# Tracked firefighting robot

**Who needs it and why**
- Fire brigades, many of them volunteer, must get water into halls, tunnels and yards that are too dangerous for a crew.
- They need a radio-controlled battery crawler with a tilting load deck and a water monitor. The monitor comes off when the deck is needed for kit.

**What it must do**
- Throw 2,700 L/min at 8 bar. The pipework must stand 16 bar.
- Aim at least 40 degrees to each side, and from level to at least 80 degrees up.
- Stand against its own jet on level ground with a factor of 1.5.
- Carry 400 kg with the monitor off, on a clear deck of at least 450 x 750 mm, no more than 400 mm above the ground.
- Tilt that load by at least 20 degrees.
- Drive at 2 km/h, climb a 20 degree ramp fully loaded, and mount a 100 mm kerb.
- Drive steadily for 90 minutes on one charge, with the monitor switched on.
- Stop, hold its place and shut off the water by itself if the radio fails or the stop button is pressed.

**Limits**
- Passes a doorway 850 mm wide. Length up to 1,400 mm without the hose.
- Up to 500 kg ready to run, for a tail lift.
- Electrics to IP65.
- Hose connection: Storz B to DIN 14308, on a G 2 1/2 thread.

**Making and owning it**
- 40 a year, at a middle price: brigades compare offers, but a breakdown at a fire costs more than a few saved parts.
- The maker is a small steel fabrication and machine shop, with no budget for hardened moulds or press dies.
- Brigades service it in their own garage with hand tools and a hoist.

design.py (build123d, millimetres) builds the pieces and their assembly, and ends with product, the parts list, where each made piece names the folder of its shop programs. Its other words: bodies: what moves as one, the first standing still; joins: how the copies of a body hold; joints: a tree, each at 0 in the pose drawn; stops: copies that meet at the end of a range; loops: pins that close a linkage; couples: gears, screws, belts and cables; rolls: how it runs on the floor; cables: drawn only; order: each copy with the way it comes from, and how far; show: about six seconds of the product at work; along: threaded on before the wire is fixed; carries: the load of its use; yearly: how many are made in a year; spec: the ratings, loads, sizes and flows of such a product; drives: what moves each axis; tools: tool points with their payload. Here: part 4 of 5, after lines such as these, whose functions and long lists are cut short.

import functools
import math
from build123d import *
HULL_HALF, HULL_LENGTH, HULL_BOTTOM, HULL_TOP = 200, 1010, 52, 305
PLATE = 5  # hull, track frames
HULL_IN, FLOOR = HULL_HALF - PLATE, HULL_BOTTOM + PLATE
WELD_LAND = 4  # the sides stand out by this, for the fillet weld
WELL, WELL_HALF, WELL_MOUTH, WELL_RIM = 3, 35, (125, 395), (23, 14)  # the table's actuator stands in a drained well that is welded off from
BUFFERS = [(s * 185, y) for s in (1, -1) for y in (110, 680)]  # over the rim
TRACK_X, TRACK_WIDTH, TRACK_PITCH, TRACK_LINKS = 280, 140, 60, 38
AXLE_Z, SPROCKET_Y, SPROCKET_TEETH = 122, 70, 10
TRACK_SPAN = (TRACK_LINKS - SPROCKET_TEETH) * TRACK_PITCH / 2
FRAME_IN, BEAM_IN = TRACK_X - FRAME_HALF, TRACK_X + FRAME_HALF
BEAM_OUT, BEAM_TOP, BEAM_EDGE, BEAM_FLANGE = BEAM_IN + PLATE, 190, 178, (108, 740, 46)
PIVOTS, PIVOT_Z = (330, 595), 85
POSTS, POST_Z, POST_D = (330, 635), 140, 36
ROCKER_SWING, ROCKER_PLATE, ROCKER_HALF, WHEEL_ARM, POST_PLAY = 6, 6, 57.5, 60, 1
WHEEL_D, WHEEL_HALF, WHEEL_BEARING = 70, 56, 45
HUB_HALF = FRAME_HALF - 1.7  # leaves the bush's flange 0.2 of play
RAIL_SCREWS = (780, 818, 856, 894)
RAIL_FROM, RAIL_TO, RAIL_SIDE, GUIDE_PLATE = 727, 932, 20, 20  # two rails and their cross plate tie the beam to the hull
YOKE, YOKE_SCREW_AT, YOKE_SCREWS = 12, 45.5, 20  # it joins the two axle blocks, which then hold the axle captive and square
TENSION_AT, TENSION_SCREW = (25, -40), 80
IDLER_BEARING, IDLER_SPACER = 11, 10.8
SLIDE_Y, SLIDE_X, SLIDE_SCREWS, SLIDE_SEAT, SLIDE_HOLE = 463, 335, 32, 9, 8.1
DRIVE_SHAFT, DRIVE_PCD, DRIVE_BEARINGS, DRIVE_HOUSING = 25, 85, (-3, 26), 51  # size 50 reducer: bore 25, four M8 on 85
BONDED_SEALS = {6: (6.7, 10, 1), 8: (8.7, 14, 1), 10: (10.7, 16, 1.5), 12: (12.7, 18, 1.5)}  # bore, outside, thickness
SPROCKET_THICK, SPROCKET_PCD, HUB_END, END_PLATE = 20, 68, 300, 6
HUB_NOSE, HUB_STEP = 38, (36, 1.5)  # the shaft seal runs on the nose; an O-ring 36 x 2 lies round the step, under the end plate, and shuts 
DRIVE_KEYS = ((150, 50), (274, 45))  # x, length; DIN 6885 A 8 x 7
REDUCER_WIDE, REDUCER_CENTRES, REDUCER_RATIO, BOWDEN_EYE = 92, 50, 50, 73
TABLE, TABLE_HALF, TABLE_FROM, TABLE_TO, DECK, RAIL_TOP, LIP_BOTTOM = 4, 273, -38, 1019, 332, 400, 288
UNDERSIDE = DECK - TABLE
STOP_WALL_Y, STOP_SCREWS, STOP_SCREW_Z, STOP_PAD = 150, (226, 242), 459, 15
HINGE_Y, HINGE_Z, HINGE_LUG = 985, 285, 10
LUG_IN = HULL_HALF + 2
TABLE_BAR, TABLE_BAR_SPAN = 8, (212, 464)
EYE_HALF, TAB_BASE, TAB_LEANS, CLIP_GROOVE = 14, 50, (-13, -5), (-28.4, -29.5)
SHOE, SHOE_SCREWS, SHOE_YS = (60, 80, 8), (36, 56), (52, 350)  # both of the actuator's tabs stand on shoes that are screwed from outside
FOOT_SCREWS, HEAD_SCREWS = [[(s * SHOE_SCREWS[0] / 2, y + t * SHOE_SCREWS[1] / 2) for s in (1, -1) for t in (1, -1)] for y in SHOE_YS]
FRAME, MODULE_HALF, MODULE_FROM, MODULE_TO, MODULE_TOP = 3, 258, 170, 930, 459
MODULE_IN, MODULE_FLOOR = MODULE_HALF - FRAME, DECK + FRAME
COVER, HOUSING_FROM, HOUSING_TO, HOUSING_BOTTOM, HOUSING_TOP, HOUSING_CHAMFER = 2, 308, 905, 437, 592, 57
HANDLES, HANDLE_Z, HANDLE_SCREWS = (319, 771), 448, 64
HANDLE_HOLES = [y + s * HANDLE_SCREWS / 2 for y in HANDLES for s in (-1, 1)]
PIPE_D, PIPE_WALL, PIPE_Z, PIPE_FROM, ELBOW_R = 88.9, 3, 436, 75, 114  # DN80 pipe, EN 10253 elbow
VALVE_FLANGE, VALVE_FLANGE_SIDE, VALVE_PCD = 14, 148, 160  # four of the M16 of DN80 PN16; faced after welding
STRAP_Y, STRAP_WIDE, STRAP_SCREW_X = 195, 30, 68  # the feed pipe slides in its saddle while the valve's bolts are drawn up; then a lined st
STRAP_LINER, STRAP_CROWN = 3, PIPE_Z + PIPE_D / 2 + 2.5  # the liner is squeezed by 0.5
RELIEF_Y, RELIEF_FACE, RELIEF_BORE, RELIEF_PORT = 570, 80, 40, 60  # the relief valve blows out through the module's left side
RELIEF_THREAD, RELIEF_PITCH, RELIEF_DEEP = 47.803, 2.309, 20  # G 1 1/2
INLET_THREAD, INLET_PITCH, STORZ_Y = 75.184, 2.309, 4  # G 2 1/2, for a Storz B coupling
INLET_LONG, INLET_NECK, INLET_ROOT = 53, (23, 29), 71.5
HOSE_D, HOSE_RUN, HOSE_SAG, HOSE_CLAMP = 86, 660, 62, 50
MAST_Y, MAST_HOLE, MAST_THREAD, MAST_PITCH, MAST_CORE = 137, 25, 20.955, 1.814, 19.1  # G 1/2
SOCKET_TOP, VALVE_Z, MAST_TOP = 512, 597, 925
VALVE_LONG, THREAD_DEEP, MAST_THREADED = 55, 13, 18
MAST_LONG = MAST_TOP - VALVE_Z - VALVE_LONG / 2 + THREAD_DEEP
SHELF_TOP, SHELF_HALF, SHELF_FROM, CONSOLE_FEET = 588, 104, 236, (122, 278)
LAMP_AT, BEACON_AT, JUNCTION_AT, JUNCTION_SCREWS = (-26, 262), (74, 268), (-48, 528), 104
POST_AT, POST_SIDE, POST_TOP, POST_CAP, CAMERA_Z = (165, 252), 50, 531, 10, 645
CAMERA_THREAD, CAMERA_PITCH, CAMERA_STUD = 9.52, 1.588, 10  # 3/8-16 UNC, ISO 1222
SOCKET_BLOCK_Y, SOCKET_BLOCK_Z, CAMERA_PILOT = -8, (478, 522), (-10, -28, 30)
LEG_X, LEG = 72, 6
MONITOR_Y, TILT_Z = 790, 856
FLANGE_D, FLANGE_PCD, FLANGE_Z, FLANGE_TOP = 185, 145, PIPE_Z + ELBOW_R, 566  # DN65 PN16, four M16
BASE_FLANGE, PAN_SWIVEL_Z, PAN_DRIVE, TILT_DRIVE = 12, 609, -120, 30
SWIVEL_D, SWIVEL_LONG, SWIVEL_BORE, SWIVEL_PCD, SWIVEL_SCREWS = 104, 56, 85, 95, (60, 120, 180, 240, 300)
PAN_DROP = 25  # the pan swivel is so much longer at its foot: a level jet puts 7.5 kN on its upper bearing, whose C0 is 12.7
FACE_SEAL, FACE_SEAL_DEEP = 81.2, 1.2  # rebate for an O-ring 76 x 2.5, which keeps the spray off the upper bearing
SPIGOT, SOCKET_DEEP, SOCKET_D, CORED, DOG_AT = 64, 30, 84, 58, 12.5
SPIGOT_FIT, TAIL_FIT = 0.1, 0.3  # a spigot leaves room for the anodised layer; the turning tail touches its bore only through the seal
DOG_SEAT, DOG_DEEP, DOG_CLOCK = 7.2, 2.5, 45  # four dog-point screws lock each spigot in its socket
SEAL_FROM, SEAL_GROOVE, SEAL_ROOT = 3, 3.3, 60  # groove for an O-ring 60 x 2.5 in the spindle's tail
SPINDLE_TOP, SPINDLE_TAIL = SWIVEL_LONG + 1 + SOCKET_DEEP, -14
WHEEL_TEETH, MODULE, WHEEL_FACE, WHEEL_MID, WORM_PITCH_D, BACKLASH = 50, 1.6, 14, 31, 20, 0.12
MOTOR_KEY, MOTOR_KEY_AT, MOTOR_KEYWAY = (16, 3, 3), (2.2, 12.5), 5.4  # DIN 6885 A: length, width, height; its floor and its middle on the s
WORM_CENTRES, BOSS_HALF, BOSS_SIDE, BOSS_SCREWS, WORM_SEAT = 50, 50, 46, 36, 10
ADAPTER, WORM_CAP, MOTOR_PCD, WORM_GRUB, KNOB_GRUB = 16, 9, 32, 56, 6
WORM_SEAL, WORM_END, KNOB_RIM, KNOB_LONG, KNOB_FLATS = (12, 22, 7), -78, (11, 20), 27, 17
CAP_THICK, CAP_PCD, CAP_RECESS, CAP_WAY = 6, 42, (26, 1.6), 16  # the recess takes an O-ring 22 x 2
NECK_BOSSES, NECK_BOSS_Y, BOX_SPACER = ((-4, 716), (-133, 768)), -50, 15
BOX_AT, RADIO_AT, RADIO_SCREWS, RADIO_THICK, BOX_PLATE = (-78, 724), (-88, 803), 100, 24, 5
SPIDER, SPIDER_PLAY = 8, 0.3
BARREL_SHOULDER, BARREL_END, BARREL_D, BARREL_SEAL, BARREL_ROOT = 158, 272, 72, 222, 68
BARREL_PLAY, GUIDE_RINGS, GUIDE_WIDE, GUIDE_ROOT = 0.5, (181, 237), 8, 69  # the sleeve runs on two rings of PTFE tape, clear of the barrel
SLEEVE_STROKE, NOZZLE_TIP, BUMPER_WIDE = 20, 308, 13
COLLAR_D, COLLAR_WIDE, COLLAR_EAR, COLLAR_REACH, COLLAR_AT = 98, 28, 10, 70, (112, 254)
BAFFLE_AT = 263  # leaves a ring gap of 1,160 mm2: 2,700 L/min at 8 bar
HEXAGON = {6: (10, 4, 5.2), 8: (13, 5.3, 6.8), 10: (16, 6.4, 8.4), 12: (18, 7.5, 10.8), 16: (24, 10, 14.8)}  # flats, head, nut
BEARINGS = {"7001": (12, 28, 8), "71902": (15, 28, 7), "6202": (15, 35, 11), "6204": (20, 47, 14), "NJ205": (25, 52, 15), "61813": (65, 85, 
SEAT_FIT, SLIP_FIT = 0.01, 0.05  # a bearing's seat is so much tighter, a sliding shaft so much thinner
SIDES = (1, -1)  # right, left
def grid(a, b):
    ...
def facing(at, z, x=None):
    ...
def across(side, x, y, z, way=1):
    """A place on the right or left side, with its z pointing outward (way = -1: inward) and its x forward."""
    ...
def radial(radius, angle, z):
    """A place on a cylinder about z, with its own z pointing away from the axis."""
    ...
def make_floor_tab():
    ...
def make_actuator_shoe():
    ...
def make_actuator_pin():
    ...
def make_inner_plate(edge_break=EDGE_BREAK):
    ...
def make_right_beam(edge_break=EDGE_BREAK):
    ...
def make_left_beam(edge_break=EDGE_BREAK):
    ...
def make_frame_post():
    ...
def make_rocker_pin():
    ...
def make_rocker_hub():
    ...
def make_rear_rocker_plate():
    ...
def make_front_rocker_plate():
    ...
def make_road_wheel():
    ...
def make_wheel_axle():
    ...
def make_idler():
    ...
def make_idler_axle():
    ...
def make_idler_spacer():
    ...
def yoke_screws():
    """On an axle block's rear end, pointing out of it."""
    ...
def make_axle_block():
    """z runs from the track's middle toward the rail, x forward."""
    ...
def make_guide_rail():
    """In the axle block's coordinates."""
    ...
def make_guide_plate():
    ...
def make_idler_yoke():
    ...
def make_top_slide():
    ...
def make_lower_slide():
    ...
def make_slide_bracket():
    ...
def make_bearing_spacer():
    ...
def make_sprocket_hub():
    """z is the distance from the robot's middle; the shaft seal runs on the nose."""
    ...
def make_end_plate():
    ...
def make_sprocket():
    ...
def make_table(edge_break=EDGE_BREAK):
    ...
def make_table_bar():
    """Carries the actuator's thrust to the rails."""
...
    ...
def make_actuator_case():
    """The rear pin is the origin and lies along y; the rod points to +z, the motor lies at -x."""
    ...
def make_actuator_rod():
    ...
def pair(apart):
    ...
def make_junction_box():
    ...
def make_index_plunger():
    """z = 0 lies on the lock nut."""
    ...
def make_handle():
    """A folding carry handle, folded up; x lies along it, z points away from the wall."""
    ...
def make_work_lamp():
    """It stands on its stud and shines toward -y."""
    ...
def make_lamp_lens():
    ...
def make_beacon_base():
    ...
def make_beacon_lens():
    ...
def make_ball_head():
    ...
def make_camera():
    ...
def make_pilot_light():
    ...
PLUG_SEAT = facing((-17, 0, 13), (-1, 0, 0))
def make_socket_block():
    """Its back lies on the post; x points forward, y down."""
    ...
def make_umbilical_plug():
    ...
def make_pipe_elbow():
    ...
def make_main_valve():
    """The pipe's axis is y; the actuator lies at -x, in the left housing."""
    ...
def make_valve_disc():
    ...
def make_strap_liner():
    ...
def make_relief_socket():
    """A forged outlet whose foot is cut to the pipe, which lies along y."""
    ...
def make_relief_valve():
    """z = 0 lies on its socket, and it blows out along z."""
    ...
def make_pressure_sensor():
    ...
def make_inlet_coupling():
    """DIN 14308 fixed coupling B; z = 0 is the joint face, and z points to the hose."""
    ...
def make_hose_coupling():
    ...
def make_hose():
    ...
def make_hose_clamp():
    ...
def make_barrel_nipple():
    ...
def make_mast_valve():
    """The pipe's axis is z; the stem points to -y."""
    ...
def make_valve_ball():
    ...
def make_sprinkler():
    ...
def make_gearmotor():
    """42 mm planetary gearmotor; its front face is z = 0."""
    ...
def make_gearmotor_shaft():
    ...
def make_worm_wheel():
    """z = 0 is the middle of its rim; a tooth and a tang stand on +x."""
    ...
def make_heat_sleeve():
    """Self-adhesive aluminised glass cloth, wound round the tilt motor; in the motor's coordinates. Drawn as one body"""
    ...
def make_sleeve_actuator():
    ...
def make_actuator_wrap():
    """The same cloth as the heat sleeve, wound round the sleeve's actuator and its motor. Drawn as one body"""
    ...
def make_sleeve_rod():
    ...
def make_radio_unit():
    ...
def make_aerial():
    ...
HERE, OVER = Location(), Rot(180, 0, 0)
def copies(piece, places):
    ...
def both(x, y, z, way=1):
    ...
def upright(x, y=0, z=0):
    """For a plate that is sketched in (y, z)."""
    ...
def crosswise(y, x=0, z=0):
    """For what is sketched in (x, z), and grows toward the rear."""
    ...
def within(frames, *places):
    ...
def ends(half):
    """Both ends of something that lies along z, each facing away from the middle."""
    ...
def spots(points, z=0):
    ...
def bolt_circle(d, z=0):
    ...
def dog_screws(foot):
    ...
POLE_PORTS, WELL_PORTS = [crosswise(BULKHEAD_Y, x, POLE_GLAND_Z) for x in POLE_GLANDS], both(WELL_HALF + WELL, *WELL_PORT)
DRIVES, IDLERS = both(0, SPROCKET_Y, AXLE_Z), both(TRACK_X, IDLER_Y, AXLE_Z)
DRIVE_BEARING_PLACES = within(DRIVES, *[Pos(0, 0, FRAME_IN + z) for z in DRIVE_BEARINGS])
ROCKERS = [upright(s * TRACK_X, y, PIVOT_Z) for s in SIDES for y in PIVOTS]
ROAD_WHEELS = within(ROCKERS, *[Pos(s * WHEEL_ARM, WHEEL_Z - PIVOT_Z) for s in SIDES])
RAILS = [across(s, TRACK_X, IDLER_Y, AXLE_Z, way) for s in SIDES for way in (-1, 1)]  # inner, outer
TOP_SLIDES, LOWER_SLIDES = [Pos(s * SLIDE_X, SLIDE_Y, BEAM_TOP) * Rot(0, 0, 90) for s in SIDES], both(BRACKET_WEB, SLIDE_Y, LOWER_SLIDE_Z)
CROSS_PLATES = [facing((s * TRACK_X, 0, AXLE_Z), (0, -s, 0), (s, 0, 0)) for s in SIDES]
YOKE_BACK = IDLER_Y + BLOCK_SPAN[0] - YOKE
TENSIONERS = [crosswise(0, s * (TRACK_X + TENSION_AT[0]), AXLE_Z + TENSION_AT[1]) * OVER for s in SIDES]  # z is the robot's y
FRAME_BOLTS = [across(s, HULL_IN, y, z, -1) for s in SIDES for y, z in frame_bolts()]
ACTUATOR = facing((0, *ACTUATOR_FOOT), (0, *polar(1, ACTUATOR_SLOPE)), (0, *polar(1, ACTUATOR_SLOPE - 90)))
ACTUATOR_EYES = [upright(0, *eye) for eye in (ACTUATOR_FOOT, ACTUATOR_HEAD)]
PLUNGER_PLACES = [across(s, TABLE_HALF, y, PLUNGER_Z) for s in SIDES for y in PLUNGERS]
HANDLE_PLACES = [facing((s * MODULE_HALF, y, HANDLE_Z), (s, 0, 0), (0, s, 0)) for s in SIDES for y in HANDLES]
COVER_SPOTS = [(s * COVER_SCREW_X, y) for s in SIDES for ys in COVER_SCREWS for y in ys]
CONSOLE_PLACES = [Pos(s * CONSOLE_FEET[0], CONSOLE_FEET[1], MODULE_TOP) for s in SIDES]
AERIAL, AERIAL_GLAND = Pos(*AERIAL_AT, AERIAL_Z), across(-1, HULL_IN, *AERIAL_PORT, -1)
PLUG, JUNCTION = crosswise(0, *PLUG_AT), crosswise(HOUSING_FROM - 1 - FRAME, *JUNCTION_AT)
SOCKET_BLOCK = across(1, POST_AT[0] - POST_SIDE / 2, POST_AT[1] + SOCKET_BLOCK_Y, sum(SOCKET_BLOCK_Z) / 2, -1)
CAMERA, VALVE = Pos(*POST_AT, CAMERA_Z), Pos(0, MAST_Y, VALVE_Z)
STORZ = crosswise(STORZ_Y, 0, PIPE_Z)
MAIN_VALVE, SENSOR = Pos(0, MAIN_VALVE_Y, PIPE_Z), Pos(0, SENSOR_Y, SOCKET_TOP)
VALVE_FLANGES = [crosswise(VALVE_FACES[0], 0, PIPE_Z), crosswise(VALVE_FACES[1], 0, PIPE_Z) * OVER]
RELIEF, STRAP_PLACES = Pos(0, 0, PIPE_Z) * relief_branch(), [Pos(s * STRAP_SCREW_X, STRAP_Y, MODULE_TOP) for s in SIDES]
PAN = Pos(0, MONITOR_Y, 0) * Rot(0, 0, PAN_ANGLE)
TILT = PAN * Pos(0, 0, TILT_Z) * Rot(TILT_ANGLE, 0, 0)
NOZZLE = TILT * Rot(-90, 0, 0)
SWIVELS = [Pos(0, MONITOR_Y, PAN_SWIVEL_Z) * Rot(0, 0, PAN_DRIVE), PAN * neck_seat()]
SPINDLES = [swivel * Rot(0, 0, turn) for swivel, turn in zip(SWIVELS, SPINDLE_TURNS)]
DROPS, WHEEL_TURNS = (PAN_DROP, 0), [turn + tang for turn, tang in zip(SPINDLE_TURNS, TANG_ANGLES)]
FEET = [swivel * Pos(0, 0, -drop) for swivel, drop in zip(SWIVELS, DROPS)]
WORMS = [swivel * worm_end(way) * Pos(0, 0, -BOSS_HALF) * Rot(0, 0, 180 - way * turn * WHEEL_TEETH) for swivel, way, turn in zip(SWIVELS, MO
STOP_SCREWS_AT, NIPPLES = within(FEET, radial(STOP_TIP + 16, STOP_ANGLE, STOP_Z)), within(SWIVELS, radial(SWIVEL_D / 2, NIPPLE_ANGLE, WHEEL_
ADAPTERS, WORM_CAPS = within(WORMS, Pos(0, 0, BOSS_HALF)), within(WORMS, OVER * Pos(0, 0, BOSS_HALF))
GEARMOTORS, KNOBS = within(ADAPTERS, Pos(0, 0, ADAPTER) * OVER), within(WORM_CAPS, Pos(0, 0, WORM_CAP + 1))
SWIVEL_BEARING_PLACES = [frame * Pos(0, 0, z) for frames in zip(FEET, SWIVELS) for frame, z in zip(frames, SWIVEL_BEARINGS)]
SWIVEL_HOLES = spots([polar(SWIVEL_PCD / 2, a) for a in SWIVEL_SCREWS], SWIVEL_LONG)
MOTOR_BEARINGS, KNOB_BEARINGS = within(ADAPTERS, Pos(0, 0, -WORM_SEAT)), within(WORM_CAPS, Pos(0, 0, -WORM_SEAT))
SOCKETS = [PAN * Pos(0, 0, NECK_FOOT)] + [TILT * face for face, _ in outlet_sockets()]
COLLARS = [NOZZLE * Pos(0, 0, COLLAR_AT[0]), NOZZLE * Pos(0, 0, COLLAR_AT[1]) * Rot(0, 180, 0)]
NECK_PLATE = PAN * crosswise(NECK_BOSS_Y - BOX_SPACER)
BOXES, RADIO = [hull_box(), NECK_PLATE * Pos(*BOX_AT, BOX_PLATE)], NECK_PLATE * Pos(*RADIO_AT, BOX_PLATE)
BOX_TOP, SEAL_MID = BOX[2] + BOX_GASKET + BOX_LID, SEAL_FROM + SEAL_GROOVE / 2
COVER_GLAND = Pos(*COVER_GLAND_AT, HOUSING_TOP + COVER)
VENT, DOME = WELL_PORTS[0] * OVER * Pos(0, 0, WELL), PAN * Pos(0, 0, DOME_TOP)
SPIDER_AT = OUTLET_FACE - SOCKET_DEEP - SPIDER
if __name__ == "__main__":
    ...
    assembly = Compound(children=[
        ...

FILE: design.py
        *copies(make_bearing_spacer(), within(DRIVE_BEARING_PLACES[::2], Pos(0, 0, BEARINGS["NJ205"][2]))),  # Bearing spacer
        *copies(shaft_seal(HUB_NOSE, 52, 7), within(DRIVES, Pos(0, 0, FRAME_IN + DRIVE_HOUSING) * OVER)),  # Shaft seal
        *copies(parallel_key(DRIVE_KEYS[0][1]), within(DRIVES, Pos(DRIVE_SHAFT / 2 - 4, 0, DRIVE_KEYS[0][0]))),  # Reducer key
        *copies(parallel_key(DRIVE_KEYS[1][1]), within(DRIVES, Pos(DRIVE_SHAFT / 2 - 4, 0, DRIVE_KEYS[1][0]))),  # Hub key
        *copies(make_sprocket_hub(), DRIVES),  # Sprocket hub
        *copies(make_sprocket(), within(DRIVES, Pos(0, 0, TRACK_X))),  # Sprocket
        *copies(hex_bolt(10, 30), within(DRIVES, *bolt_circle(SPROCKET_PCD, TRACK_X + SPROCKET_THICK / 2))),  # Sprocket bolt
        *copies(o_ring(HUB_STEP[0], 2), within(DRIVES, Pos(0, 0, HUB_END - HUB_STEP[1] / 2))),  # Hub seal
        *copies(make_end_plate(), within(DRIVES, Pos(0, 0, HUB_END))),  # End plate
        *copies(ring(*BONDED_SEALS[10]), within(DRIVES, Pos(0, 0, HUB_END + END_PLATE))),  # End bolt seal
        *copies(hex_bolt(10, 30), within(DRIVES, Pos(0, 0, HUB_END + END_PLATE + BONDED_SEALS[10][2]))),  # End bolt
        # track frames
        *copies(make_inner_plate(), [upright(HULL_HALF), upright(-FRAME_IN)]),  # Inner plate
        *copies(make_frame_post(), [across(s, TRACK_X, y, POST_Z) for s in SIDES for y in POSTS]),  # Frame post
        *copies(make_rocker_pin(), [across(s, TRACK_X, y, PIVOT_Z) for s in SIDES for y in PIVOTS]),  # Rocker pin
        *copies(ring(*BONDED_SEALS[12]), FRAME_BOLTS),  # Frame bolt seal
        *copies(hex_bolt(12, 25), within(FRAME_BOLTS, Pos(0, 0, BONDED_SEALS[12][2]))),  # Frame bolt
        *copies(make_rocker_hub(), ROCKERS),  # Rocker hub
        *copies(flanged_bush(20, 23, 16.5, 30, 1.5), within(ROCKERS, *ends(HUB_HALF))),  # Rocker bush
        *copies(make_rear_rocker_plate(), within(ROCKERS[::2], *[Pos(0, 0, s * (ROCKER_HALF + ROCKER_PLATE / 2)) for s in SIDES])),  # Rear rocker plate
        *copies(make_front_rocker_plate(), within(ROCKERS[1::2], *[Pos(0, 0, s * (ROCKER_HALF + ROCKER_PLATE / 2)) for s in SIDES])),  # Front rocker plate
        *copies(make_wheel_axle(), ROAD_WHEELS),  # Wheel axle
        *copies(make_road_wheel(), ROAD_WHEELS),  # Road wheel
        *copies(inner_ring("6202"), within(ROAD_WHEELS, *ends(WHEEL_BEARING))),  # Wheel bearing inner
        *copies(outer_ring("6202"), within(ROAD_WHEELS, *ends(WHEEL_BEARING))),  # Wheel bearing outer
        *copies(ring(15.1, 21, ROCKER_HALF - WHEEL_HALF), within(ROAD_WHEELS, *ends(WHEEL_HALF))),  # Wheel shim
        *copies(button_screw(8, 20), within(ROAD_WHEELS, *ends(ROCKER_HALF + ROCKER_PLATE))),  # Axle screw
        *copies(make_idler(), IDLERS),  # Idler
        *copies(make_idler_axle(), IDLERS),  # Idler axle
        *copies(inner_ring("6204"), within(IDLERS, *ends(IDLER_BEARING))),  # Idler bearing inner
        *copies(outer_ring("6204"), within(IDLERS, *ends(IDLER_BEARING))),  # Idler bearing outer
        *copies(make_idler_spacer(), within(RAILS, Pos(0, 0, IDLER_BEARING + BEARINGS["6204"][2]))),  # Idler spacer
        *copies(make_axle_block(), RAILS),  # Axle block
        *copies(make_guide_rail(), RAILS),  # Guide rail
        *copies(make_guide_plate(), [Pos(0, RAIL_FROM + GUIDE_PLATE / 2) * at for at in CROSS_PLATES]),  # Guide plate
        *copies(make_idler_yoke(), [Pos(0, YOKE_BACK + YOKE / 2) * at for at in CROSS_PLATES]),  # Idler yoke
        *copies(cap_screw(8, 25), within(within(RAILS, *yoke_screws()), Pos(0, 0, YOKE))),  # Yoke screw
        *copies(hex_bolt(12, TENSION_SCREW), within(TENSIONERS, Pos(0, 0, YOKE_BACK - HEXAGON[12][1]))),  # Tension screw
        *copies(nut(12), within(TENSIONERS, Pos(0, 0, RAIL_FROM + GUIDE_PLATE))),  # Tension nut
        *copies(button_screw(6, 20), [across(s, HULL_IN, y, AXLE_Z, -1) for s in SIDES for y in RAIL_SCREWS]),  # Inner rail screw
        *copies(button_screw(6, 16), [across(s, BEAM_OUT, y, AXLE_Z) for s in SIDES for y in RAIL_SCREWS]),  # Outer rail screw
        HERE * make_right_beam(),  # Right beam-1
        HERE * make_left_beam(),  # Left beam-1
        *copies(ring(13, 24, 2.5), [across(s, BEAM_OUT, y, PIVOT_Z) for s in SIDES for y in PIVOTS]),  # Pivot washer
        *copies(hex_bolt(12, 25), [across(s, BEAM_OUT + 2.5, y, PIVOT_Z) for s in SIDES for y in PIVOTS]),  # Pivot bolt
        *copies(button_screw(8, 20), [across(s, BEAM_OUT, y, POST_Z) for s in SIDES for y in POSTS]),  # Post screw
        *copies(make_slide_bracket(), [Pos(0, SLIDE_Y, 0) * Rot(0, 0, turn) for turn in (0, 180)]),  # Slide bracket
        *copies(make_top_slide(), TOP_SLIDES),  # Top slide
        *copies(make_lower_slide(), LOWER_SLIDES),  # Lower slide
        *copies(ring(6.2, 8, SLIDE_SEAT), within(TOP_SLIDES, *spots(pair(SLIDE_SCREWS)))),  # Top slide sleeve
        *copies(ring(6.2, 8, SLIDE_SEAT), within(LOWER_SLIDES, *spots(pair(SLIDE_SCREWS)))),  # Lower slide sleeve
        *copies(cap_screw(6, 20), within(TOP_SLIDES, *spots(pair(SLIDE_SCREWS), SLIDE_SEAT))),  # Top slide screw
        *copies(cap_screw(6, 16), within(LOWER_SLIDES, *spots(pair(SLIDE_SCREWS), SLIDE_SEAT))),  # Lower slide screw
        *copies(make_track(), [Pos(s * TRACK_X, SPROCKET_Y + TRACK_SPAN / 2, AXLE_Z) for s in SIDES]),  # Track
        # table
        HERE * make_table(),  # Table-1
        Pos(0, 0, UNDERSIDE - TABLE_BAR) * make_table_bar(),  # Table bar-1
        *copies(make_actuator_shoe(), [Pos(0, SHOE_YS[0], FLOOR), Pos(0, SHOE_YS[1], UNDERSIDE - TABLE_BAR - SHOE[2])]),  # Actuator shoe
        *copies(button_screw(8, 12), within(spots(FOOT_SCREWS, HULL_BOTTOM), OVER)),  # Foot screw
        *copies(countersunk_screw(8, 16), spots(HEAD_SCREWS, UNDERSIDE)),  # Head screw
        ACTUATOR_EYES[0] * make_floor_tab(),  # Floor tab-1
        ACTUATOR_EYES[1] * OVER * make_table_tab(),  # Table tab-1
        *copies(make_hinge_lug(), [upright(s * (LUG_IN + HINGE_LUG / 2), HINGE_Y, HINGE_Z) for s in SIDES]),  # Hinge lug
        *copies(flanged_bush(16, 18, 12, 24, 1), both(LUG_IN, HINGE_Y, HINGE_Z, -1)),  # Hinge bush
        *copies(shoulder_screw(), both(HULL_HALF + 16, HINGE_Y, HINGE_Z)),  # Hinge screw
        *copies(rubber_buffer(), spots(BUFFERS, UNDERSIDE)),  # Buffer
        crosswise(STOP_WALL_Y + PLATE) * make_stop_wall(),  # Stop wall-1
        *copies(make_stop_pad(), [crosswise(STOP_WALL_Y + PLATE + STOP_PAD, s * sum(STOP_SCREWS) / 2, STOP_SCREW_Z) for s in SIDES]),  # Stop pad
        *copies(button_screw(5, 16), [crosswise(STOP_WALL_Y, s * x, STOP_SCREW_Z) for s in SIDES for x in STOP_SCREWS]),  # Pad screw
        *copies(nut(16, 8), within(PLUNGER_PLACES, HERE, OVER * Pos(0, 0, TABLE))),  # Plunger nut
        *copies(make_index_plunger(), within(PLUNGER_PLACES, Pos(0, 0, 8))),  # Index plunger
        ACTUATOR * make_actuator_case(),  # Table actuator-1
        ACTUATOR * make_actuator_rod(),  # Table actuator rod-1
        *copies(make_actuator_pin(), within(ACTUATOR_EYES, Pos(0, 0, EYE_HALF))),  # Actuator pin
        *copies(e_clip(), within(ACTUATOR_EYES, Pos(0, 0, -EYE_HALF - 1.45) * Rot(0, 0, 180))),  # Pin clip
        # module frame, pipework and covers
        HERE * make_module_tray(),  # Module tray-1
        HERE * make_rear_deck(),  # Rear deck-1
        crosswise(MODULE_TO - WELD_LAND) * make_front_wall(),  # Front wall-1
        *copies(make_monitor_leg(), [upright(s * LEG_X, MONITOR_Y) for s in SIDES]),  # Monitor leg
        Pos(0, MONITOR_Y, FLANGE_Z) * make_pipe_flange(),  # Pipe flange-1
        Pos(0, MONITOR_Y, PIPE_Z) * make_pipe_elbow(),  # Pipe elbow-1
        Pos(0, 0, PIPE_Z) * make_feed_pipe(),  # Feed pipe-1
        Pos(0, 0, PIPE_Z) * make_valve_pipe(),  # Valve pipe-1
        *copies(make_valve_flange(), VALVE_FLANGES),  # Valve flange
        MAIN_VALVE * make_main_valve(),  # Main valve-1
        MAIN_VALVE * make_valve_disc(),  # Main valve disc-1
        *copies(hex_bolt(16, 100), within(VALVE_FLANGES[1:], *bolt_circle(VALVE_PCD, VALVE_FLANGE))),  # Valve bolt
        *copies(nut(16), within(VALVE_FLANGES[:1], *bolt_circle(VALVE_PCD, VALVE_FLANGE))),  # Valve nut
        Pos(0, STRAP_Y) * make_pipe_strap(),  # Pipe strap-1
        Pos(0, STRAP_Y, STRAP_CROWN) * make_strap_liner(),  # Strap liner-1
        *copies(clinch_nut(6), within(STRAP_PLACES, OVER * Pos(0, 0, FRAME))),  # Strap nut
        *copies(button_screw(6, 12), within(STRAP_PLACES, Pos(0, 0, FRAME))),  # Strap screw
        RELIEF * make_relief_socket(),  # Relief socket-1
        RELIEF * Pos(0, 0, RELIEF_FACE) * make_relief_valve(),  # Relief valve-1
        SENSOR * make_pressure_sensor(),  # Pressure sensor-1
        crosswise(PIPE_FROM, 0, PIPE_Z) * make_inlet_nipple(),  # Inlet nipple-1
        *copies(make_mast_socket(), [Pos(0, MAST_Y, SOCKET_TOP), SENSOR]),  # Mast socket
        Pos(*POST_AT, MODULE_TOP) * make_camera_post(),  # Camera post-1
        Pos(*POST_AT, POST_TOP) * make_post_cap(),  # Post cap-1
        HERE * make_right_housing(),  # Right housing-1
        HERE * make_left_housing(),  # Left housing-1
        *copies(make_housing_end(), [Pos(0, y, 0) * Rot(0, 0, turn) * crosswise(0) for turn in (0, 180) for y in (HOUSING_FROM + COVER, HOUSING_TO - COVER)]),  # Housing end
        *copies(clinch_nut(6), [across(s, MODULE_IN - COVER * (y > HOUSING_FROM), y, HANDLE_Z, -1) for s in SIDES for y in HANDLE_HOLES]),  # Handle nut
        *copies(clinch_nut(5), within(spots(COVER_SPOTS, HOUSING_TOP - COVER), OVER)),  # Cover nut
        *copies(make_handle(), HANDLE_PLACES),  # Handle
        *copies(button_screw(6, 16), within(HANDLE_PLACES, *spots(pair(HANDLE_SCREWS), 4))),  # Handle screw
        Pos(0, 0, HOUSING_TOP) * make_top_cover(),  # Top cover-1
        HERE * make_front_cover(),  # Front cover-1
        *copies(button_screw(5, 10), spots(COVER_SPOTS, HOUSING_TOP + COVER)),  # Cover screw
        *copies(nut(16, 3, 19), [at * OVER * Pos(0, 0, wall) for at, wall in ((COVER_GLAND, COVER), (VENT, WELL), (AERIAL, PLATE), (WELL_PORTS[1], WELL))]),  # Gland nut
        HERE * make_console(),  # Console-1
        *copies(clinch_nut(6), within(CONSOLE_PLACES, OVER * Pos(0, 0, FRAME))),  # Console nut
        *copies(button_screw(6, 10), within(CONSOLE_PLACES, Pos(0, 0, FRAME))),  # Console screw
        # module fittings
        JUNCTION * make_junction_box(),  # Junction box-1
        *copies(clinch_nut(4), within([JUNCTION * OVER], *spots(pair(JUNCTION_SCREWS), FRAME))),  # Junction nut
        *copies(cap_screw(4, 10), within([JUNCTION], *spots(pair(JUNCTION_SCREWS), 4))),  # Junction screw
        Pos(*LAMP_AT, SHELF_TOP) * make_work_lamp(),  # Work lamp-1
        Pos(*LAMP_AT, SHELF_TOP) * make_lamp_lens(),  # Lamp lens-1
        Pos(*BEACON_AT, SHELF_TOP) * make_beacon_base(),  # Beacon-1
        Pos(*BEACON_AT, SHELF_TOP) * make_beacon_lens(),  # Beacon lens-1
        *copies(lock_nut(10), within(spots([LAMP_AT, BEACON_AT], SHELF_TOP - FRAME), OVER)),  # Lamp nut
        Pos(*POST_AT, POST_TOP + POST_CAP) * make_ball_head(),  # Camera mount-1
        CAMERA * make_camera(),  # Thermal camera-1
        CAMERA * facing(CAMERA_PILOT, (0, -1, 0)) * make_pilot_light(),  # Camera light-1
        SOCKET_BLOCK * make_socket_block(),  # Socket block-1
        SOCKET_BLOCK * make_umbilical_plug(),  # Umbilical plug-1
        *copies(cap_screw(4, 25), within([SOCKET_BLOCK], *[Pos(0, z - sum(SOCKET_BLOCK_Z) / 2, 18) for z in SOCKET_BLOCK_Z])),  # Block screw
        Pos(0, MAST_Y, SOCKET_TOP) * make_barrel_nipple(),  # Mast nipple-1
        VALVE * make_mast_valve(),  # Mast valve-1
        VALVE * make_valve_ball(),  # Valve ball-1
        VALVE * Pos(0, 0, VALVE_LONG / 2 - THREAD_DEEP) * make_mast(),  # Mast-1
        Pos(0, MAST_Y, MAST_TOP) * make_sprinkler(),  # Sprinkler-1
        STORZ * make_inlet_coupling(),  # Inlet coupling-1
        STORZ * make_hose_coupling(),  # Hose coupling-1
        STORZ * make_hose(),  # Hose-1
        STORZ * Pos(0, 0, HOSE_CLAMP) * make_hose_clamp(),  # Hose clamp-1
        # monitor
        Pos(0, MONITOR_Y, FLANGE_TOP - 1.15) * o_ring(72, 3),  # Flange seal-1
        Pos(0, MONITOR_Y, PAN_SWIVEL_Z - PAN_DROP) * make_monitor_base(),  # Monitor base-1
        *copies(hex_bolt(16, 30), within([Pos(0, MONITOR_Y, FLANGE_TOP)], *bolt_circle(FLANGE_PCD, BASE_FLANGE))),  # Flange bolt
        SWIVELS[0] * make_pan_housing(),  # Pan housing-1
        SWIVELS[1] * make_swivel_housing(),  # Swivel housing-1
        *copies(cap_screw(5, 90), within(SWIVELS[:1], *SWIVEL_HOLES)),  # Pan screw
        *copies(cap_screw(5, 65), within(SWIVELS[1:], *SWIVEL_HOLES)),  # Swivel screw
        SPINDLES[0] * make_pan_spindle(),  # Pan spindle-1
        SPINDLES[1] * make_spindle(),  # Spindle-1
        *copies(make_worm_wheel(), [at * Pos(0, 0, WHEEL_MID) * Rot(0, 0, turn) for at, turn in zip(SWIVELS, WHEEL_TURNS)]),  # Worm wheel
        *copies(set_screw(10, 16, dog=5), STOP_SCREWS_AT),  # Stop screw
        *copies(grease_nipple(), NIPPLES),  # Grease nipple
        *copies(o_ring(76, 2.5), within(SWIVELS, Pos(0, 0, SWIVEL_LONG + (1 - FACE_SEAL_DEEP) / 2))),  # Face seal
        *copies(grooved_ring("61813", inner=True), SWIVEL_BEARING_PLACES),  # Swivel bearing inner
        *copies(grooved_ring("61813", inner=False), SWIVEL_BEARING_PLACES),  # Swivel bearing outer
        *copies(o_ring(60, 2.5), within(FEET, Pos(0, 0, SPINDLE_TAIL + SEAL_MID))),  # Spindle seal
        *copies(make_worm(), WORMS),  # Worm
        *copies(grooved_ring("71902", inner=True), MOTOR_BEARINGS),  # Motor bearing inner
        *copies(grooved_ring("71902", inner=False), MOTOR_BEARINGS),  # Motor bearing outer
        *copies(grooved_ring("7001", inner=True), KNOB_BEARINGS),  # Knob bearing inner
        *copies(grooved_ring("7001", inner=False), KNOB_BEARINGS),  # Knob bearing outer
        *copies(set_screw(4, 4), within(WORMS, radial(8, 0, WORM_GRUB))),  # Worm set screw
        *copies(make_motor_adapter(), ADAPTERS),  # Motor adapter
        *copies(set_screw(6, 6), within(ADAPTERS, radial(BOSS_SIDE / 2, 0, WORM_GRUB - BOSS_HALF))),  # Adapter plug
        *copies(cap_screw(4, 25), within(ADAPTERS, *spots(grid(BOSS_SCREWS, BOSS_SCREWS), ADAPTER))),  # Adapter screw
        *copies(make_gearmotor(), GEARMOTORS),  # Gearmotor
        *copies(make_gearmotor_shaft(), GEARMOTORS),  # Gearmotor shaft
        *copies(parallel_key(*MOTOR_KEY), within(GEARMOTORS, Rot(0, 0, 180) * Pos(MOTOR_KEY_AT[0], 0, MOTOR_KEY_AT[1]))),  # Motor key
        *copies(cap_screw(4, 16), within(GEARMOTORS, *bolt_circle(MOTOR_PCD, 9))),  # Gearmotor screw
        *copies(make_worm_cap(), WORM_CAPS),  # Worm cap
        *copies(shaft_seal(*WORM_SEAL), within(WORM_CAPS, Pos(0, 0, WORM_CAP) * OVER)),  # Worm seal
        *copies(cap_screw(4, 16), within(WORM_CAPS, *spots(grid(BOSS_SCREWS, BOSS_SCREWS), WORM_CAP))),  # Cap screw
        *copies(make_override_knob(), KNOBS),  # Override knob

        *copies(set_screw(5, 6), within(KNOBS, radial(12 - SLIP_FIT / 2, 0, KNOB_GRUB))),  # Knob set screw
        GEARMOTORS[1] * make_heat_sleeve(),  # Heat sleeve-1
        PAN * make_gooseneck(),  # Gooseneck-1
        DOME * Pos(0, 0, -CAP_RECESS[1] / 2) * o_ring(22, 2),  # Dome seal-1
        DOME * make_dome_cap(),  # Dome cap-1
        *copies(button_screw(4, 12), within([DOME], *bolt_circle(CAP_PCD, CAP_THICK))),  # Dome screw
        DOME * Pos(0, 0, CAP_THICK) * screw_plug(),  # Gauge plug-1
        TILT * make_outlet_elbow(),  # Outlet elbow-1
        *copies(o_ring(63, 2.5), within(SOCKETS, Pos(0, 0, SOCKET_DEEP - SEAL_MID))),  # Socket seal
        *copies(set_screw(10, 12, dog=2.75), [at for foot in SOCKETS for at in dog_screws(foot)]),  # Dog screw
        *copies(ring(6.4, 12, BOX_SPACER), within([NECK_PLATE], *spots(NECK_BOSSES, -BOX_SPACER))),  # Plate spacer
        NECK_PLATE * make_box_plate(),  # Box plate-1
        *copies(countersunk_screw(6, 30), within([NECK_PLATE], *spots(NECK_BOSSES, BOX_PLATE))),  # Plate screw
        RADIO * make_radio_unit(),  # Radio unit-1
        *copies(cap_screw(4, 20), within([RADIO], *spots(pair(RADIO_SCREWS), RADIO_THICK - 10))),  # Radio screw
        BOXES[1] * box_port(3) * make_aerial(),  # Aerial-1
        # nozzle
        NOZZLE * Rot(0, 0, DOG_CLOCK) * make_nozzle_barrel(),  # Nozzle barrel-1
        NOZZLE * Pos(0, 0, BARREL_SEAL + SEAL_GROOVE / 2) * o_ring(68, 2.5),  # Sleeve seal-1
        *copies(ring(GUIDE_ROOT, BARREL_D - SPIGOT_FIT, GUIDE_WIDE - 0.2), [NOZZLE * Pos(0, 0, z + 0.1) for z in GUIDE_RINGS]),  # Guide ring
        NOZZLE * Pos(0, 0, SPIDER_AT) * make_spider(),  # Spider-1
        NOZZLE * Pos(0, 0, BAFFLE_AT + 16) * rod(10, 220),  # Baffle stem-1
        *copies(nut(10), [NOZZLE * Pos(0, 0, z) for z in (SPIDER_AT - HEXAGON[10][2], SPIDER_AT + SPIDER, BAFFLE_AT - HEXAGON[10][2])]),  # Stem nut
        NOZZLE * Pos(0, 0, BAFFLE_AT) * make_baffle(),  # Baffle-1
        NOZZLE * make_pattern_sleeve(),  # Pattern sleeve-1
        NOZZLE * Pos(0, 0, NOZZLE_TIP - BUMPER_WIDE) * make_nozzle_bumper(),  # Nozzle bumper-1
        COLLARS[0] * make_nozzle_collar(),  # Barrel collar-1
        COLLARS[1] * make_nozzle_collar(),  # Sleeve collar-1
        *copies(set_screw(5, 6), within(COLLARS, *[radial((SOCKET_D - SPIGOT_FIT) / 2 + 6, a, COLLAR_WIDE / 2) for a in (0, 180)])),  # Collar set screw
        NOZZLE * Pos(0, COLLAR_REACH) * make_sleeve_actuator(),  # Sleeve actuator-1
        NOZZLE * Pos(0, COLLAR_REACH) * make_sleeve_rod(),  # Sleeve actuator rod-1
        NOZZLE * Pos(0, COLLAR_REACH) * make_actuator_wrap(),  # Actuator wrap-1
        *copies(lock_nut(8), within(COLLARS, Pos(0, COLLAR_REACH) * OVER)),  # Actuator nut
    ])


# ======================================================================== product

RED, GREY, BLACK, YELLOW = "#d8261c paint", "#6f777b paint", "#17181a paint", "#e3dc1c paint"
STEEL, STAINLESS, ALUMINIUM, ZINC = "mild steel S235", "stainless steel 304", "aluminium 6061-T6", "zinc steel"
UP, DOWN, FORE, AFT, RIGHT, LEFT = [0, 0, 1], [0, 0, -1], [0, 1, 0], [0, -1, 0], [1, 0, 0], [-1, 0, 0]
COARSE = {3: 0.5, 4: 0.7, 5: 0.8, 6: 1, 8: 1.25, 10: 1.5, 12: 1.75, 16: 2}


def point(place, *at):
    return [round(v, 3) for v in (place * Pos(*at or (0, 0, 0))).position]


def way(place, *along):
    return [round(v, 5) for v in (place * Pos(*along or (0, 0, 1))).position - place.position]


def thread(d, start, end, pitch=None, place=HERE, male=False):
    return {"male": male, "d": d, "pitch": pitch or COARSE[d], "from": point(place, 0, 0, start), "to": point(place, 0, 0, end)}


def stud(*sizes, **more):
    return thread(*sizes, **more, male=True)


def made(material, finish, *names, **more):
    return {name: {"folder": name.lower().replace(" ", "_"), "material": material, "finish": finish, **more} for name in names}


def standard(designation, *names, **more):
    return {name: {"bought": designation, **more} for name in names}


def unit(name, designation, material, finish, grams, *threads, **more):
    return {name: {"bought": designation, "material": material, "finish": finish, "grams": grams, **({"threads": list(threads)} if threads else {}), **more}}


def kit(k, *lines):
    """The copies of the k-th of several like sets; a line such as "4 Sprocket bolt" stands for four of them."""
    names = []
    for line in lines:
        count, name = line.split(" ", 1) if line[0].isdigit() else (1, line)
        names += [f"{name}-{k * int(count) + n + 1}" for n in range(int(count))]
    return names


def one(*lines):
    return kit(0, *lines)


def nth(name, *indices):
    return [f"{name}-{k + 1}" for k in indices]


TRACK_GEARMOTOR = "helical-hypoid gearbox size 50, 50:1, 130 N m, 260 peak, with DC motor 24 V 500 W 2800 rpm and spring brake 5 N m with cable release"
TABLE_ACTUATOR = "electric linear actuator 24 V 4 A, 8000 N, 3.5 mm/s, stroke 200, self-locking, with end switches, IP66"
SWIVEL_MOTOR = "sealed planetary gear motor d42 IP66, 24 V 2.8 A, 60 rpm, 5 N m, with multiturn absolute encoder, SSI"
SLEEVE_ACTUATOR = "electric linear actuator 24 V 1 A, 500 N, 5 mm/s, stroke 20, with end switches, IP67"
BUTTERFLY_VALVE = "wafer butterfly valve DN80 PN16, EPDM liner, with electric actuator 24 V 2 A, 50 N m, 10 s, CAN positioner, closing on loss of supply, IP67"
MOTOR_BEARING, KNOB_BEARING = "angular contact ball bearing 71902-2RS 15 x 28 x 7", "angular contact ball bearing 7001-2RS 12 x 28 x 8"
BALL_VALVE, STORZ_PAIR, WORK_LAMP, BEACON = "ball valve G1/2 PN40 with electric actuator 24 V 0.5 A, 5 N m, 10 s, CAN, closed by a spring on loss of supply, IP67", "Storz B coupling pair DIN 14303 / 14308, 2-1/2 in BSPP", "LED work lamp 24 V 27 W IP67", "LED beacon 24 V 10 W IP66"
SLIDE_SLEEVE, THERMAL_CAMERA = "compression limiter 6.2 x 8 x 9", "thermal camera 24 V 6 W with Wi-Fi and status light, IP67"
DRIVE_BEARING = "cylindrical roller bearing NJ205 25 x 52 x 15"  # greased; the ribs of the two inner rings lie outward, and take the side thrust both ways
SEALED_6202, SEALED_6204 = "ball bearing 6202-2RS 15 x 35 x 11", "ball bearing 6204-2RS 20 x 47 x 14"  # greased for life; their own seals keep out water and mud
HEAVY_PLUG, MODULE_PLUG, CHARGING = "heavy-duty connector size 10B, 10 x 16 A, IP65", "socket block with plug, 8 x 16 A, IP67", "charging socket 24 V 40 A with pilot contact and cover"

PIECES = {
    **made(STEEL, RED, "Hull floor", "Hull side", "Left hull side", "Hull rim", "Bulkhead", "Well floor", "Well roof", "Well side", "Battery tray", "Floor doubler", "Lid",
           "Inner plate", "Right beam", "Left beam", "Table", "Table bar", "Actuator shoe", "Hinge lug", "Stop wall"),
    **made("structural steel S355", RED, "Floor tab", "Table tab"),  # 8 kN on the pin bears on them with 160 MPa
    **made(STEEL, BLACK, "Module tray", "Rear deck", "Front wall", "Monitor leg", "Camera post", "Post cap", "Console", "Rear rocker plate", "Front rocker plate", "Road wheel", "Idler"),
    **made(STEEL, GREY, "Right housing", "Left housing", "Housing end", "Top cover", "Front cover"),
    **made(STEEL, ZINC, "Battery clamp", "Electrics panel", "Slide bracket", "Guide rail", "Guide plate", "Idler yoke", "Axle block", "Frame post", "Rocker hub", "Bearing housing",
           "Bearing spacer", "Idler spacer", "End plate"),
    **made("steel C45", ZINC, "Rocker pin", "Wheel axle", "Idler axle", "Drive shaft", "Sprocket hub"),
    **made("alloy steel 42CrMo4", ZINC, "Actuator pin"),  # bar as sold, quenched and tempered
    **made("wear steel 450 HB", BLACK, "Sprocket"),
    **made("HDPE", "#17a05a plastic", "Top slide", "Lower slide"),
    **made("acetal (POM)", "black plastic", "Stop pad"),
    **made("HDPE", "#e3dc1c plastic", "Nozzle bumper"),
    **made("foam", "black rubber", "Lid gasket", "Box gasket"),
    **made(STAINLESS, BLACK, "Feed pipe", "Valve pipe", "Valve flange", "Pipe flange", "Inlet nipple", "Mast socket"),
    **made(STAINLESS, "stainless steel", "Mast", "Spider", "Baffle", "Pan spindle", "Spindle"),
    **made("stainless steel 420", "stainless steel", "Worm"),
    **made("brass C360", "brass", "Override knob"),
    **made("aluminium A356", GREY, "Gooseneck", "Outlet elbow"),
    **made(ALUMINIUM, GREY, "Monitor base", "Pan housing", "Swivel housing", "Motor adapter", "Worm cap", "Dome cap", "Box plate"),
    **made(ALUMINIUM, BLACK, "Nozzle barrel", "Pattern sleeve", "Control box", "Box lid"),
    **made(ALUMINIUM, BLACK, "Barrel collar", folder="nozzle_collar"),
    **made(ALUMINIUM, YELLOW, "Sleeve collar", folder="nozzle_collar"),
    **made("FR4", "green", "Controller board"),
    **made(STEEL, RED, "Battery lid", "Aerial arm", "Actuator rest"), **made(STEEL, ZINC, "Controller shelf"), **made(STEEL, BLACK, "Pipe strap"),
    **standard("ISO7380 M6x12", "Lid screw", "Saddle screw", "Shelf screw", "Strap screw"), **standard("ISO7380 M6x16", "Outer rail screw", "Handle screw"),
    **standard("ISO7380 M6x20", "Inner rail screw"),
    **standard("ISO7380 M4x12", "Dome screw"), **standard("ISO7380 M8x12", "Foot screw"), **standard("ISO10642 M8x16", "Head screw"),
    **standard("ISO4762 M8x25", "Yoke screw"), **standard("ISO4762 M5x90", "Pan screw"), **standard("ISO4017 M16x100", "Valve bolt"), **standard("ISO4032 M16", "Valve nut"),
    **standard("ISO7380 M6x10", "Panel screw", "Console screw", "Side screw"), **standard("ISO7380 M8x20", "Axle screw", "Post screw"),
    **standard("ISO7380 M5x16", "Pad screw"), **standard("ISO7380 M5x10", "Cover screw"), **standard("ISO10642 M6x30", "Plate screw"),
    **standard("ISO4762 M3x6", "Board screw"), **standard("ISO4762 M4x8", "Unit screw"), **standard("ISO4762 M4x10", "Socket screw", "Junction screw"),
    **standard("ISO4762 M4x16", "Cap screw", "Gearmotor screw"), **standard("ISO4762 M4x20", "Radio screw"),
    **standard("ISO4762 M4x25", "Adapter screw", "Block screw"), **standard("ISO4762 M4x55", "Box screw"), **standard("ISO4762 M5x65", "Swivel screw"),
    **standard("ISO4762 M6x16", "Lower slide screw"), **standard("ISO4762 M6x20", "Top slide screw"), **standard("ISO4762 M8x30", "Reducer screw"),
    **standard("ISO4017 M10x30", "Sprocket bolt", "End bolt"), **standard("ISO4017 M12x80", "Tension screw"),
    **standard("ISO4017 M12x25", "Pivot bolt", "Frame bolt"), **standard("ISO4017 M16x30", "Flange bolt"),
    **standard("ISO4026 M4x4", "Worm set screw"), **standard("ISO4026 M5x6", "Knob set screw", "Collar set screw"), **standard("ISO4026 M6x6", "Adapter plug", material=STAINLESS),
    **standard("ISO7040 M6", "Clamp nut"), **standard("ISO7040 M8", "Actuator nut"), **standard("ISO7040 M10", "Lamp nut"), **standard("ISO4032 M12", "Tension nut"),
    **standard("ISO4032 M10", "Stem nut", material="stainless steel 304"), **standard("ROD M10x220", "Baffle stem", material="stainless steel 304"),
    **standard("ISO4035 M16x1.5", "Plunger nut"), **standard("CLINCH M4", "Junction nut"), **standard("CLINCH M5", "Cover nut"), **standard("CLINCH M6", "Handle nut", "Console nut", "Strap nut"),
    **standard("ROD M6x245", "Clamp rod"), **standard("ISO7089 M12", "Pivot washer"), **standard("DIN6799 8", "Pin clip"), **standard("FOOT 30x12", "Buffer"),
    **standard("ORING 98x2.5", "Housing seal", material="rubber NBR"), **standard("ORING 76x2.5", "Face seal", material="rubber NBR"), **standard("ORING 22x2", "Dome seal", material="rubber EPDM"),
    **standard("ORING 36x2", "Hub seal", material="rubber NBR"),
    **standard("ORING 60x2.5", "Spindle seal", material="rubber EPDM"), **standard("ORING 63x2.5", "Socket seal", material="rubber EPDM"),
    **standard("ORING 68x2.5", "Sleeve seal", material="rubber EPDM"), **standard("ORING 72x3", "Flange seal", material="rubber EPDM"),
    **unit("Swivel bearing inner", "ball bearing 61813-2RS 65 x 85 x 10", "steel", "steel", 45),
    **unit("Swivel bearing outer", "ball bearing 61813-2RS 65 x 85 x 10", "steel", "steel", 80),
    **unit("Wheel bearing inner", SEALED_6202, "steel", "steel", 12), **unit("Wheel bearing outer", SEALED_6202, "steel", "steel", 33),
    **unit("Idler bearing inner", SEALED_6204, "steel", "steel", 29), **unit("Idler bearing outer", SEALED_6204, "steel", "steel", 77),
    **unit("Drive bearing inner", DRIVE_BEARING, "steel", "steel", 45), **unit("Drive bearing outer", DRIVE_BEARING, "steel", "steel", 90),
    **unit("Motor bearing inner", MOTOR_BEARING, "steel", "steel", 6), **unit("Motor bearing outer", MOTOR_BEARING, "steel", "steel", 10),
    **unit("Knob bearing inner", KNOB_BEARING, "steel", "steel", 7), **unit("Knob bearing outer", KNOB_BEARING, "steel", "steel", 14),
    **unit("Worm wheel", "throated worm wheel CuSn12, module 1.6, 50 teeth, centres 50, bore 66 H7, with two face tangs", "bronze", "bronze", 210),
    **unit("Motor key", "parallel key DIN 6885 A 3 x 3 x 16", "steel", "steel", 1.1),
    **unit("Stop screw", "set screw ISO 4028 M10x16 A4, long dog point", "stainless steel", "stainless steel", 7, stud(10, 0, -11)),
    **unit("Grease nipple", "grease nipple DIN 71412 A M6", "stainless steel", "stainless steel", 3, stud(6, 0, -5.5)),
    **unit("Worm seal", "rotary shaft seal 12 x 22 x 7, type AS, nbr", "rubber NBR", "black rubber", 3),
    **unit("Guide ring", "PTFE guide tape 8 x 1.5, cut to a split ring", "PTFE", "#7a5c3a plastic", 6, flexible=True),
    **unit("Reducer screw seal", "bonded sealing washer M8, 8.7 x 14 x 1", "steel", ZINC, 0.7), **unit("Frame bolt seal", "bonded sealing washer M12, 12.7 x 18 x 1.5", "steel", ZINC, 1.4),
    **unit("Dog screw", "set screw ISO 4028 M10x12 A4, short dog point", "stainless steel", "stainless steel", 5, stud(10, 0, -9.25)),
    **unit("Shelf screw seal", "bonded sealing washer M6, 6.7 x 10 x 1", "steel", ZINC, 0.3), **unit("End bolt seal", "bonded sealing washer M10, 10.7 x 16 x 1.5", "steel", ZINC, 1.2),
    **unit("Wheel shim", "shim ring DIN 988 15 x 21 x 1.5", "steel", "steel", 2),
    **unit("Lid limiter", "compression limiter 6.2 x 9 x 2", "stainless steel", "stainless steel", 0.5),
    **unit("Box limiter", "compression limiter 4.2 x 7 x 1.4", "stainless steel", "stainless steel", 0.3),
    **unit("Pressure vent", "membrane vent M16 x 1.5 with seal, IP67", "PA6", "black plastic", 4, stud(16, 0, -8, 1.5)),
    **unit("Drain valve", "duckbill drain valve for hole 10, wall 5", "rubber EPDM", "black rubber", 1.5),
    **unit("Weld nut", "weld nut DIN 929 M12", "steel", RED, 14, thread(12, 0, 10)),
    **unit("Hinge screw", "shoulder screw ISO 7379 16 x 16, M12", "steel", "blackened steel", 75, stud(12, -16, -34)),  # its shoulder, not its head, is drawn tight on the hull
    **unit("Top slide sleeve", SLIDE_SLEEVE, "steel", ZINC, 2), **unit("Lower slide sleeve", SLIDE_SLEEVE, "steel", ZINC, 2),
    **unit("Reducer key", "parallel key DIN 6885 A 8 x 7 x 50", "steel", "steel", 21),
    **unit("Hub key", "parallel key DIN 6885 A 8 x 7 x 45", "steel", "steel", 19),
    **unit("Rocker bush", "flanged plain bush 20 x 23 x 16.5, flange 30, plastic", "acetal (POM)", "dark grey plastic", 3),
    **unit("Hinge bush", "flanged plain bush 16 x 18 x 12, flange 24, plastic", "acetal (POM)", "dark grey plastic", 1),
    **unit("Shaft seal", "rotary shaft seal 38 x 52 x 7, type AS, nbr", "rubber NBR", "black rubber", 14),
    **unit("Plate spacer", "spacer sleeve 6.4 x 12 x 15", "aluminium", "aluminium", 3),
    **unit("Standoff", "hexagon standoff M3 x 6, male and female", "brass", "nickel", 1.3, stud(3, 0, -4.5), thread(3, 6, 0.8)),
    **unit("Cable gland", "cable gland M16 x 1.5, IP68, with an insert to suit its leads", "PA6", "black plastic", 8, stud(16, 0, -6, 1.5)),
    **unit("Gland nut", "gland lock nut M16 x 1.5", "brass", "nickel", 3, thread(16, 0, 3, 1.5)),
    **unit("Gauge plug", "low screw plug M16 x 1.5 x 6 with sealing coat", "stainless steel", "stainless steel", 15, stud(16, 0, -CAP_THICK, 1.5)),
    **unit("Port plug", "blanking plug M16 x 1.5 x 6 with seal, IP68", "PA6", "black plastic", 2, stud(16, 0, -CAP_THICK, 1.5)),
    **unit("Index plunger", "indexing plunger M16 x 1.5, pin 10, travel 8, with rest position", "stainless steel", "stainless steel", 105, stud(16, 0, -22, 1.5)),
    **unit("Handle", "folding carry handle 200", "PA6-GF30", "black plastic", 160),
    **unit("Track", "rubber track 140 x 60 x 38 with steel cores", "rubber NR", "black rubber", 17000),
    **unit("Reducer case", TRACK_GEARMOTOR, "aluminium", "grey paint", 2900, *[thread(8, 0, -14, place=at) for at in within([across(s, REDUCER_WIDE / 2, 0, 0) for s in SIDES], *bolt_circle(DRIVE_PCD))]),
    **unit("Reducer wheel", TRACK_GEARMOTOR, "steel", "steel", 1200),
    **unit("Track motor", TRACK_GEARMOTOR, "steel", "black paint", 4800),
    **unit("Track rotor", TRACK_GEARMOTOR, "steel", "steel", 3300),
    **unit("Track brake", TRACK_GEARMOTOR, "steel", ZINC, 1100),
    **unit("Table actuator", TABLE_ACTUATOR, "aluminium", "aluminium", 1490),
    **unit("Table actuator rod", TABLE_ACTUATOR, "stainless steel", "stainless steel", 650),
    **unit("Gearmotor", SWIVEL_MOTOR, "steel", GREY, 720, *[thread(4, 0, -8, place=at) for at in bolt_circle(MOTOR_PCD)]),
    **unit("Gearmotor shaft", SWIVEL_MOTOR, "steel", "steel", 15),
    **unit("Sleeve actuator", SLEEVE_ACTUATOR, "aluminium", "aluminium", 330, stud(8, COLLAR_AT[0] + COLLAR_EAR, COLLAR_AT[0] - 10)),
    **unit("Sleeve actuator rod", SLEEVE_ACTUATOR, "stainless steel", "stainless steel", 50, stud(8, COLLAR_AT[1] - COLLAR_EAR, COLLAR_AT[1] + 10)),
    **unit("Heat sleeve", "self-adhesive aluminised heat wrap 42 x 140", "fabric", "aluminium", 60),
    **unit("Actuator wrap", "self-adhesive aluminised heat wrap 36 x 84", "fabric", "aluminium", 30),
    **unit("Battery", "AGM traction battery 12 V 160 Ah", "PP", "dark grey plastic", 48000),
    **unit("Battery tape", "self-adhesive EPDM foam tape 8 x 3", "foam", "black rubber", 5),
    **unit("Strap liner", "self-adhesive EPDM strip 30 x 3", "rubber EPDM", "black rubber", 3),
    **unit("Pole cover", "battery pole boot", "rubber EPDM", "black rubber", 8),
    **unit("Cable saddle", "cable saddle 14, with M6 insert and sealing face", "PA6", "black plastic", 8, thread(6, 0, 10)),
    **unit("Pole fuse", "battery pole clamp with fuse 32 V 250 A and cover", "PA6-GF30", "red plastic", 110),
    **unit("Motor driver", "motor driver 24 V, 2 x 80 A peak and 1 x 10 A, with enable input, track inhibit input and overvoltage cut-off, CAN", "aluminium", "aluminium", 900),
    **unit("Contactor", "DC contactor 24 V 200 A", "PA6-GF30", "black plastic", 400),
    **unit("Isolator", "battery isolator 32 V 250 A, neck M22 x 1", "PA6-GF30", "black plastic", 180, stud(22, -PLATE, 12, 1)),
    **unit("Isolator lever", "lockable lever head for a battery isolator, M22 x 1, gasketed, IP66", "zinc", "aluminium", 90, thread(22, 0, 14, 1)),
    **unit("Main fuse", "breaker block 32 V with negative bar: 150, 40, 15, 5 and 3 A, each resetting when its supply is cut (SAE J553 type 2)", "PA6-GF30", "black plastic", 380),
    **unit("Stop relay", "two-pole force-guided safety relay, coil 24 V 2 W, contacts 2 x 20 A DC", "PA6", "yellow plastic", 140),
    **unit("Inclinometer", "two-axis inclinometer 24 V 0.5 W, CAN, IP67", "PBT-GF30", "black plastic", 70),
    **unit("Brake release", "turn-to-lock pull knob 22 mm with two Bowden cables and a positive-opening contact 24 V 2 A, IP65", "stainless steel", "red plastic", 190, stud(22, 0, -20, 1)),
    **unit("Receiver", "radio control receiver 24 V 2 W with safety relay, CAN", "PC", "grey plastic", 150),
    **unit("Stub aerial", "flexible helical aerial 434 MHz, M16 foot, IP67", "TPU", "black rubber", 40, stud(16, 0, -12, 1.5)),
    **unit("Radio unit", "position and radio module with two-axis inclinometer, 24 V 3 W, CAN, IP67", "PC", "#8d9599 plastic", 260),
    **unit("Aerial", "whip aerial 2.4 GHz, M16 foot", "ASA", "white plastic", 40, stud(16, 0, -6, 1.5)),
    **unit("Pilot light", "LED pilot light 24 V 20 mA, M8", "PC", "#1e46ff plastic", 2, stud(8, 0, -10, 1)),
    **unit("Key switch", "key switch 22 mm, IP65", "zinc", "chrome", 60, stud(22, 0, -20, 1)),
    **unit("Stop button", "emergency stop button 22 mm, latching, IP65", "PA6", "red plastic", 45, stud(22, 0, -20, 1)),
    **unit("Charging socket", CHARGING, "zinc", "aluminium", 110, stud(22, 0, -20, 1)),
    **unit("Socket cover", CHARGING, "PA6", "white plastic", 25),
    **unit("Panel nut", "panel nut M22 x 1", "brass", "nickel", 10, thread(22, 0, 5, 1)),
    **unit("Bulkhead socket", HEAVY_PLUG, "aluminium", "#b4b9bd paint", 260),
    **unit("Plug hood", HEAVY_PLUG, "aluminium", "#b4b9bd paint", 220),
    **unit("Socket block", MODULE_PLUG, "PA6", "#b4b9bd plastic", 160, thread(16, 0, -9, 1, PLUG_SEAT)),
    **unit("Umbilical plug", MODULE_PLUG, "PA6", "red plastic", 40, stud(16, 0, -8, 1, PLUG_SEAT)),
    **unit("Junction box", "junction box with 16 A terminals and blade fuses of 10, 5 and 3 A, 24 V, IP66", "PC", "black plastic", 280),
    **unit("Work lamp", WORK_LAMP, "aluminium", BLACK, 480, stud(10, 0, -16)),
    **unit("Lamp lens", WORK_LAMP, "PC", "#c9d6e2 plastic", 30),
    **unit("Beacon", BEACON, "PA6", "black plastic", 150, stud(10, 0, -16)),
    **unit("Beacon lens", BEACON, "PC", "#f07a10 plastic", 60),
    **unit("Camera mount", "ball head with two studs 3/8-16", "aluminium", BLACK, 330,
           *[stud(CAMERA_THREAD, z, z + s * CAMERA_STUD, CAMERA_PITCH) for z, s in ((0, -1), (CAMERA_Z - POST_TOP - POST_CAP, 1))]),
    **unit("Thermal camera", THERMAL_CAMERA, "aluminium", BLACK, 750, thread(CAMERA_THREAD, 0, CAMERA_STUD + 3, CAMERA_PITCH)),
    **unit("Camera light", THERMAL_CAMERA, "PC", "#1e46ff plastic", 2),
    **unit("Pipe elbow", "weld elbow EN 10253 88.9 x 3, R 114", STAINLESS, BLACK, 1150),
    **unit("Main valve", BUTTERFLY_VALVE, "aluminium", "#1c3fb0 paint", 3900), **unit("Main valve disc", BUTTERFLY_VALVE, "stainless steel", "stainless steel", 520),
    **unit("Relief socket", "weld-on threaded outlet G1-1/2 for pipe DN80", STAINLESS, BLACK, 520, thread(RELIEF_THREAD, RELIEF_FACE, RELIEF_FACE - RELIEF_DEEP - 2, RELIEF_PITCH)),
    **unit("Relief valve", "straight-through spring relief valve G1-1/2 PN16, set to 8.5 bar, 1,500 L/min at 9.3 bar", "stainless steel", "stainless steel", 2200,
           stud(RELIEF_THREAD, 0, -RELIEF_DEEP, RELIEF_PITCH)),
    **unit("Pressure sensor", "pressure transmitter 0 to 25 bar, G1/2, 24 V 0.5 W, CAN, IP67", "stainless steel", "stainless steel", 130, stud(MAST_THREAD, 0, -THREAD_DEEP, MAST_PITCH)),
    **unit("Inlet coupling", STORZ_PAIR, "aluminium", "aluminium", 520, thread(INLET_THREAD, -48, -18, INLET_PITCH)),
    **unit("Hose coupling", STORZ_PAIR, "aluminium", "aluminium", 560),
    **unit("Hose", "fire hose B 75", "rubber EPDM", "#9be000 plastic", 250, prop=True),
    **unit("Hose clamp", "wire binding for hose B, three bands of wire 2", "stainless steel", "stainless steel", 65),
    **unit("Mast nipple", "hexagon nipple G1/2 x 85", "stainless steel", "stainless steel", 150, stud(MAST_THREAD, 0, -THREAD_DEEP, MAST_PITCH),
           stud(MAST_THREAD, VALVE_Z - VALVE_LONG / 2 - SOCKET_TOP, VALVE_Z - VALVE_LONG / 2 - SOCKET_TOP + THREAD_DEEP, MAST_PITCH)),
    **unit("Mast valve", BALL_VALVE, "brass", "#1c3fb0 paint", 1000, *[thread(MAST_THREAD, s * VALVE_LONG / 2, s * (VALVE_LONG / 2 - THREAD_DEEP), MAST_PITCH) for s in SIDES]),
    **unit("Valve ball", BALL_VALVE, "stainless steel", "stainless steel", 30),
    **unit("Sprinkler", "open spray head G1/2, K 28", "stainless steel", "stainless steel", 140, thread(MAST_THREAD, 0, -THREAD_DEEP, MAST_PITCH)),
}
for wetted in ("Handle", "Console", "Strap", "Cover", "Junction", "Block", "Pan", "Swivel", "Dome", "Adapter", "Cap", "Plate", "Radio", "Box"):
    PIECES[f"{wetted} screw"]["material"] = STAINLESS  # A2, in the spray
for wetted in ("Flange bolt", "Valve bolt", "Valve nut"):
    PIECES[wetted]["material"] = STAINLESS
for bright in ("Saddle screw", "Side screw", "Pad screw", "Outer rail screw", "Post screw", "Pivot bolt", "Pivot washer"):
    PIECES[bright]["finish"] = ZINC
# Screws without a lock nut go in with medium thread locker, which also seals tapped holes; those that pass through the drive bay's walls have bonded seals.
# Pipe threads take pipe sealant, and the flat joints of the worm cases flange sealant; the cases are packed with waterproof gear grease.
# The pole boots and the pole fuse's cover are bedded in neutral silicone, on the battery cases and round their leads.
PIECES["Inlet nipple"]["threads"] = [stud(INLET_THREAD, INLET_NECK[1], INLET_LONG, INLET_PITCH)]
PIECES["Mast"]["threads"] = [stud(MAST_THREAD, 0, MAST_THREADED, MAST_PITCH), stud(MAST_THREAD, MAST_LONG, MAST_LONG - MAST_THREADED, MAST_PITCH)]
PIECES["Baffle"]["threads"] = [thread(10, 0, 18)]
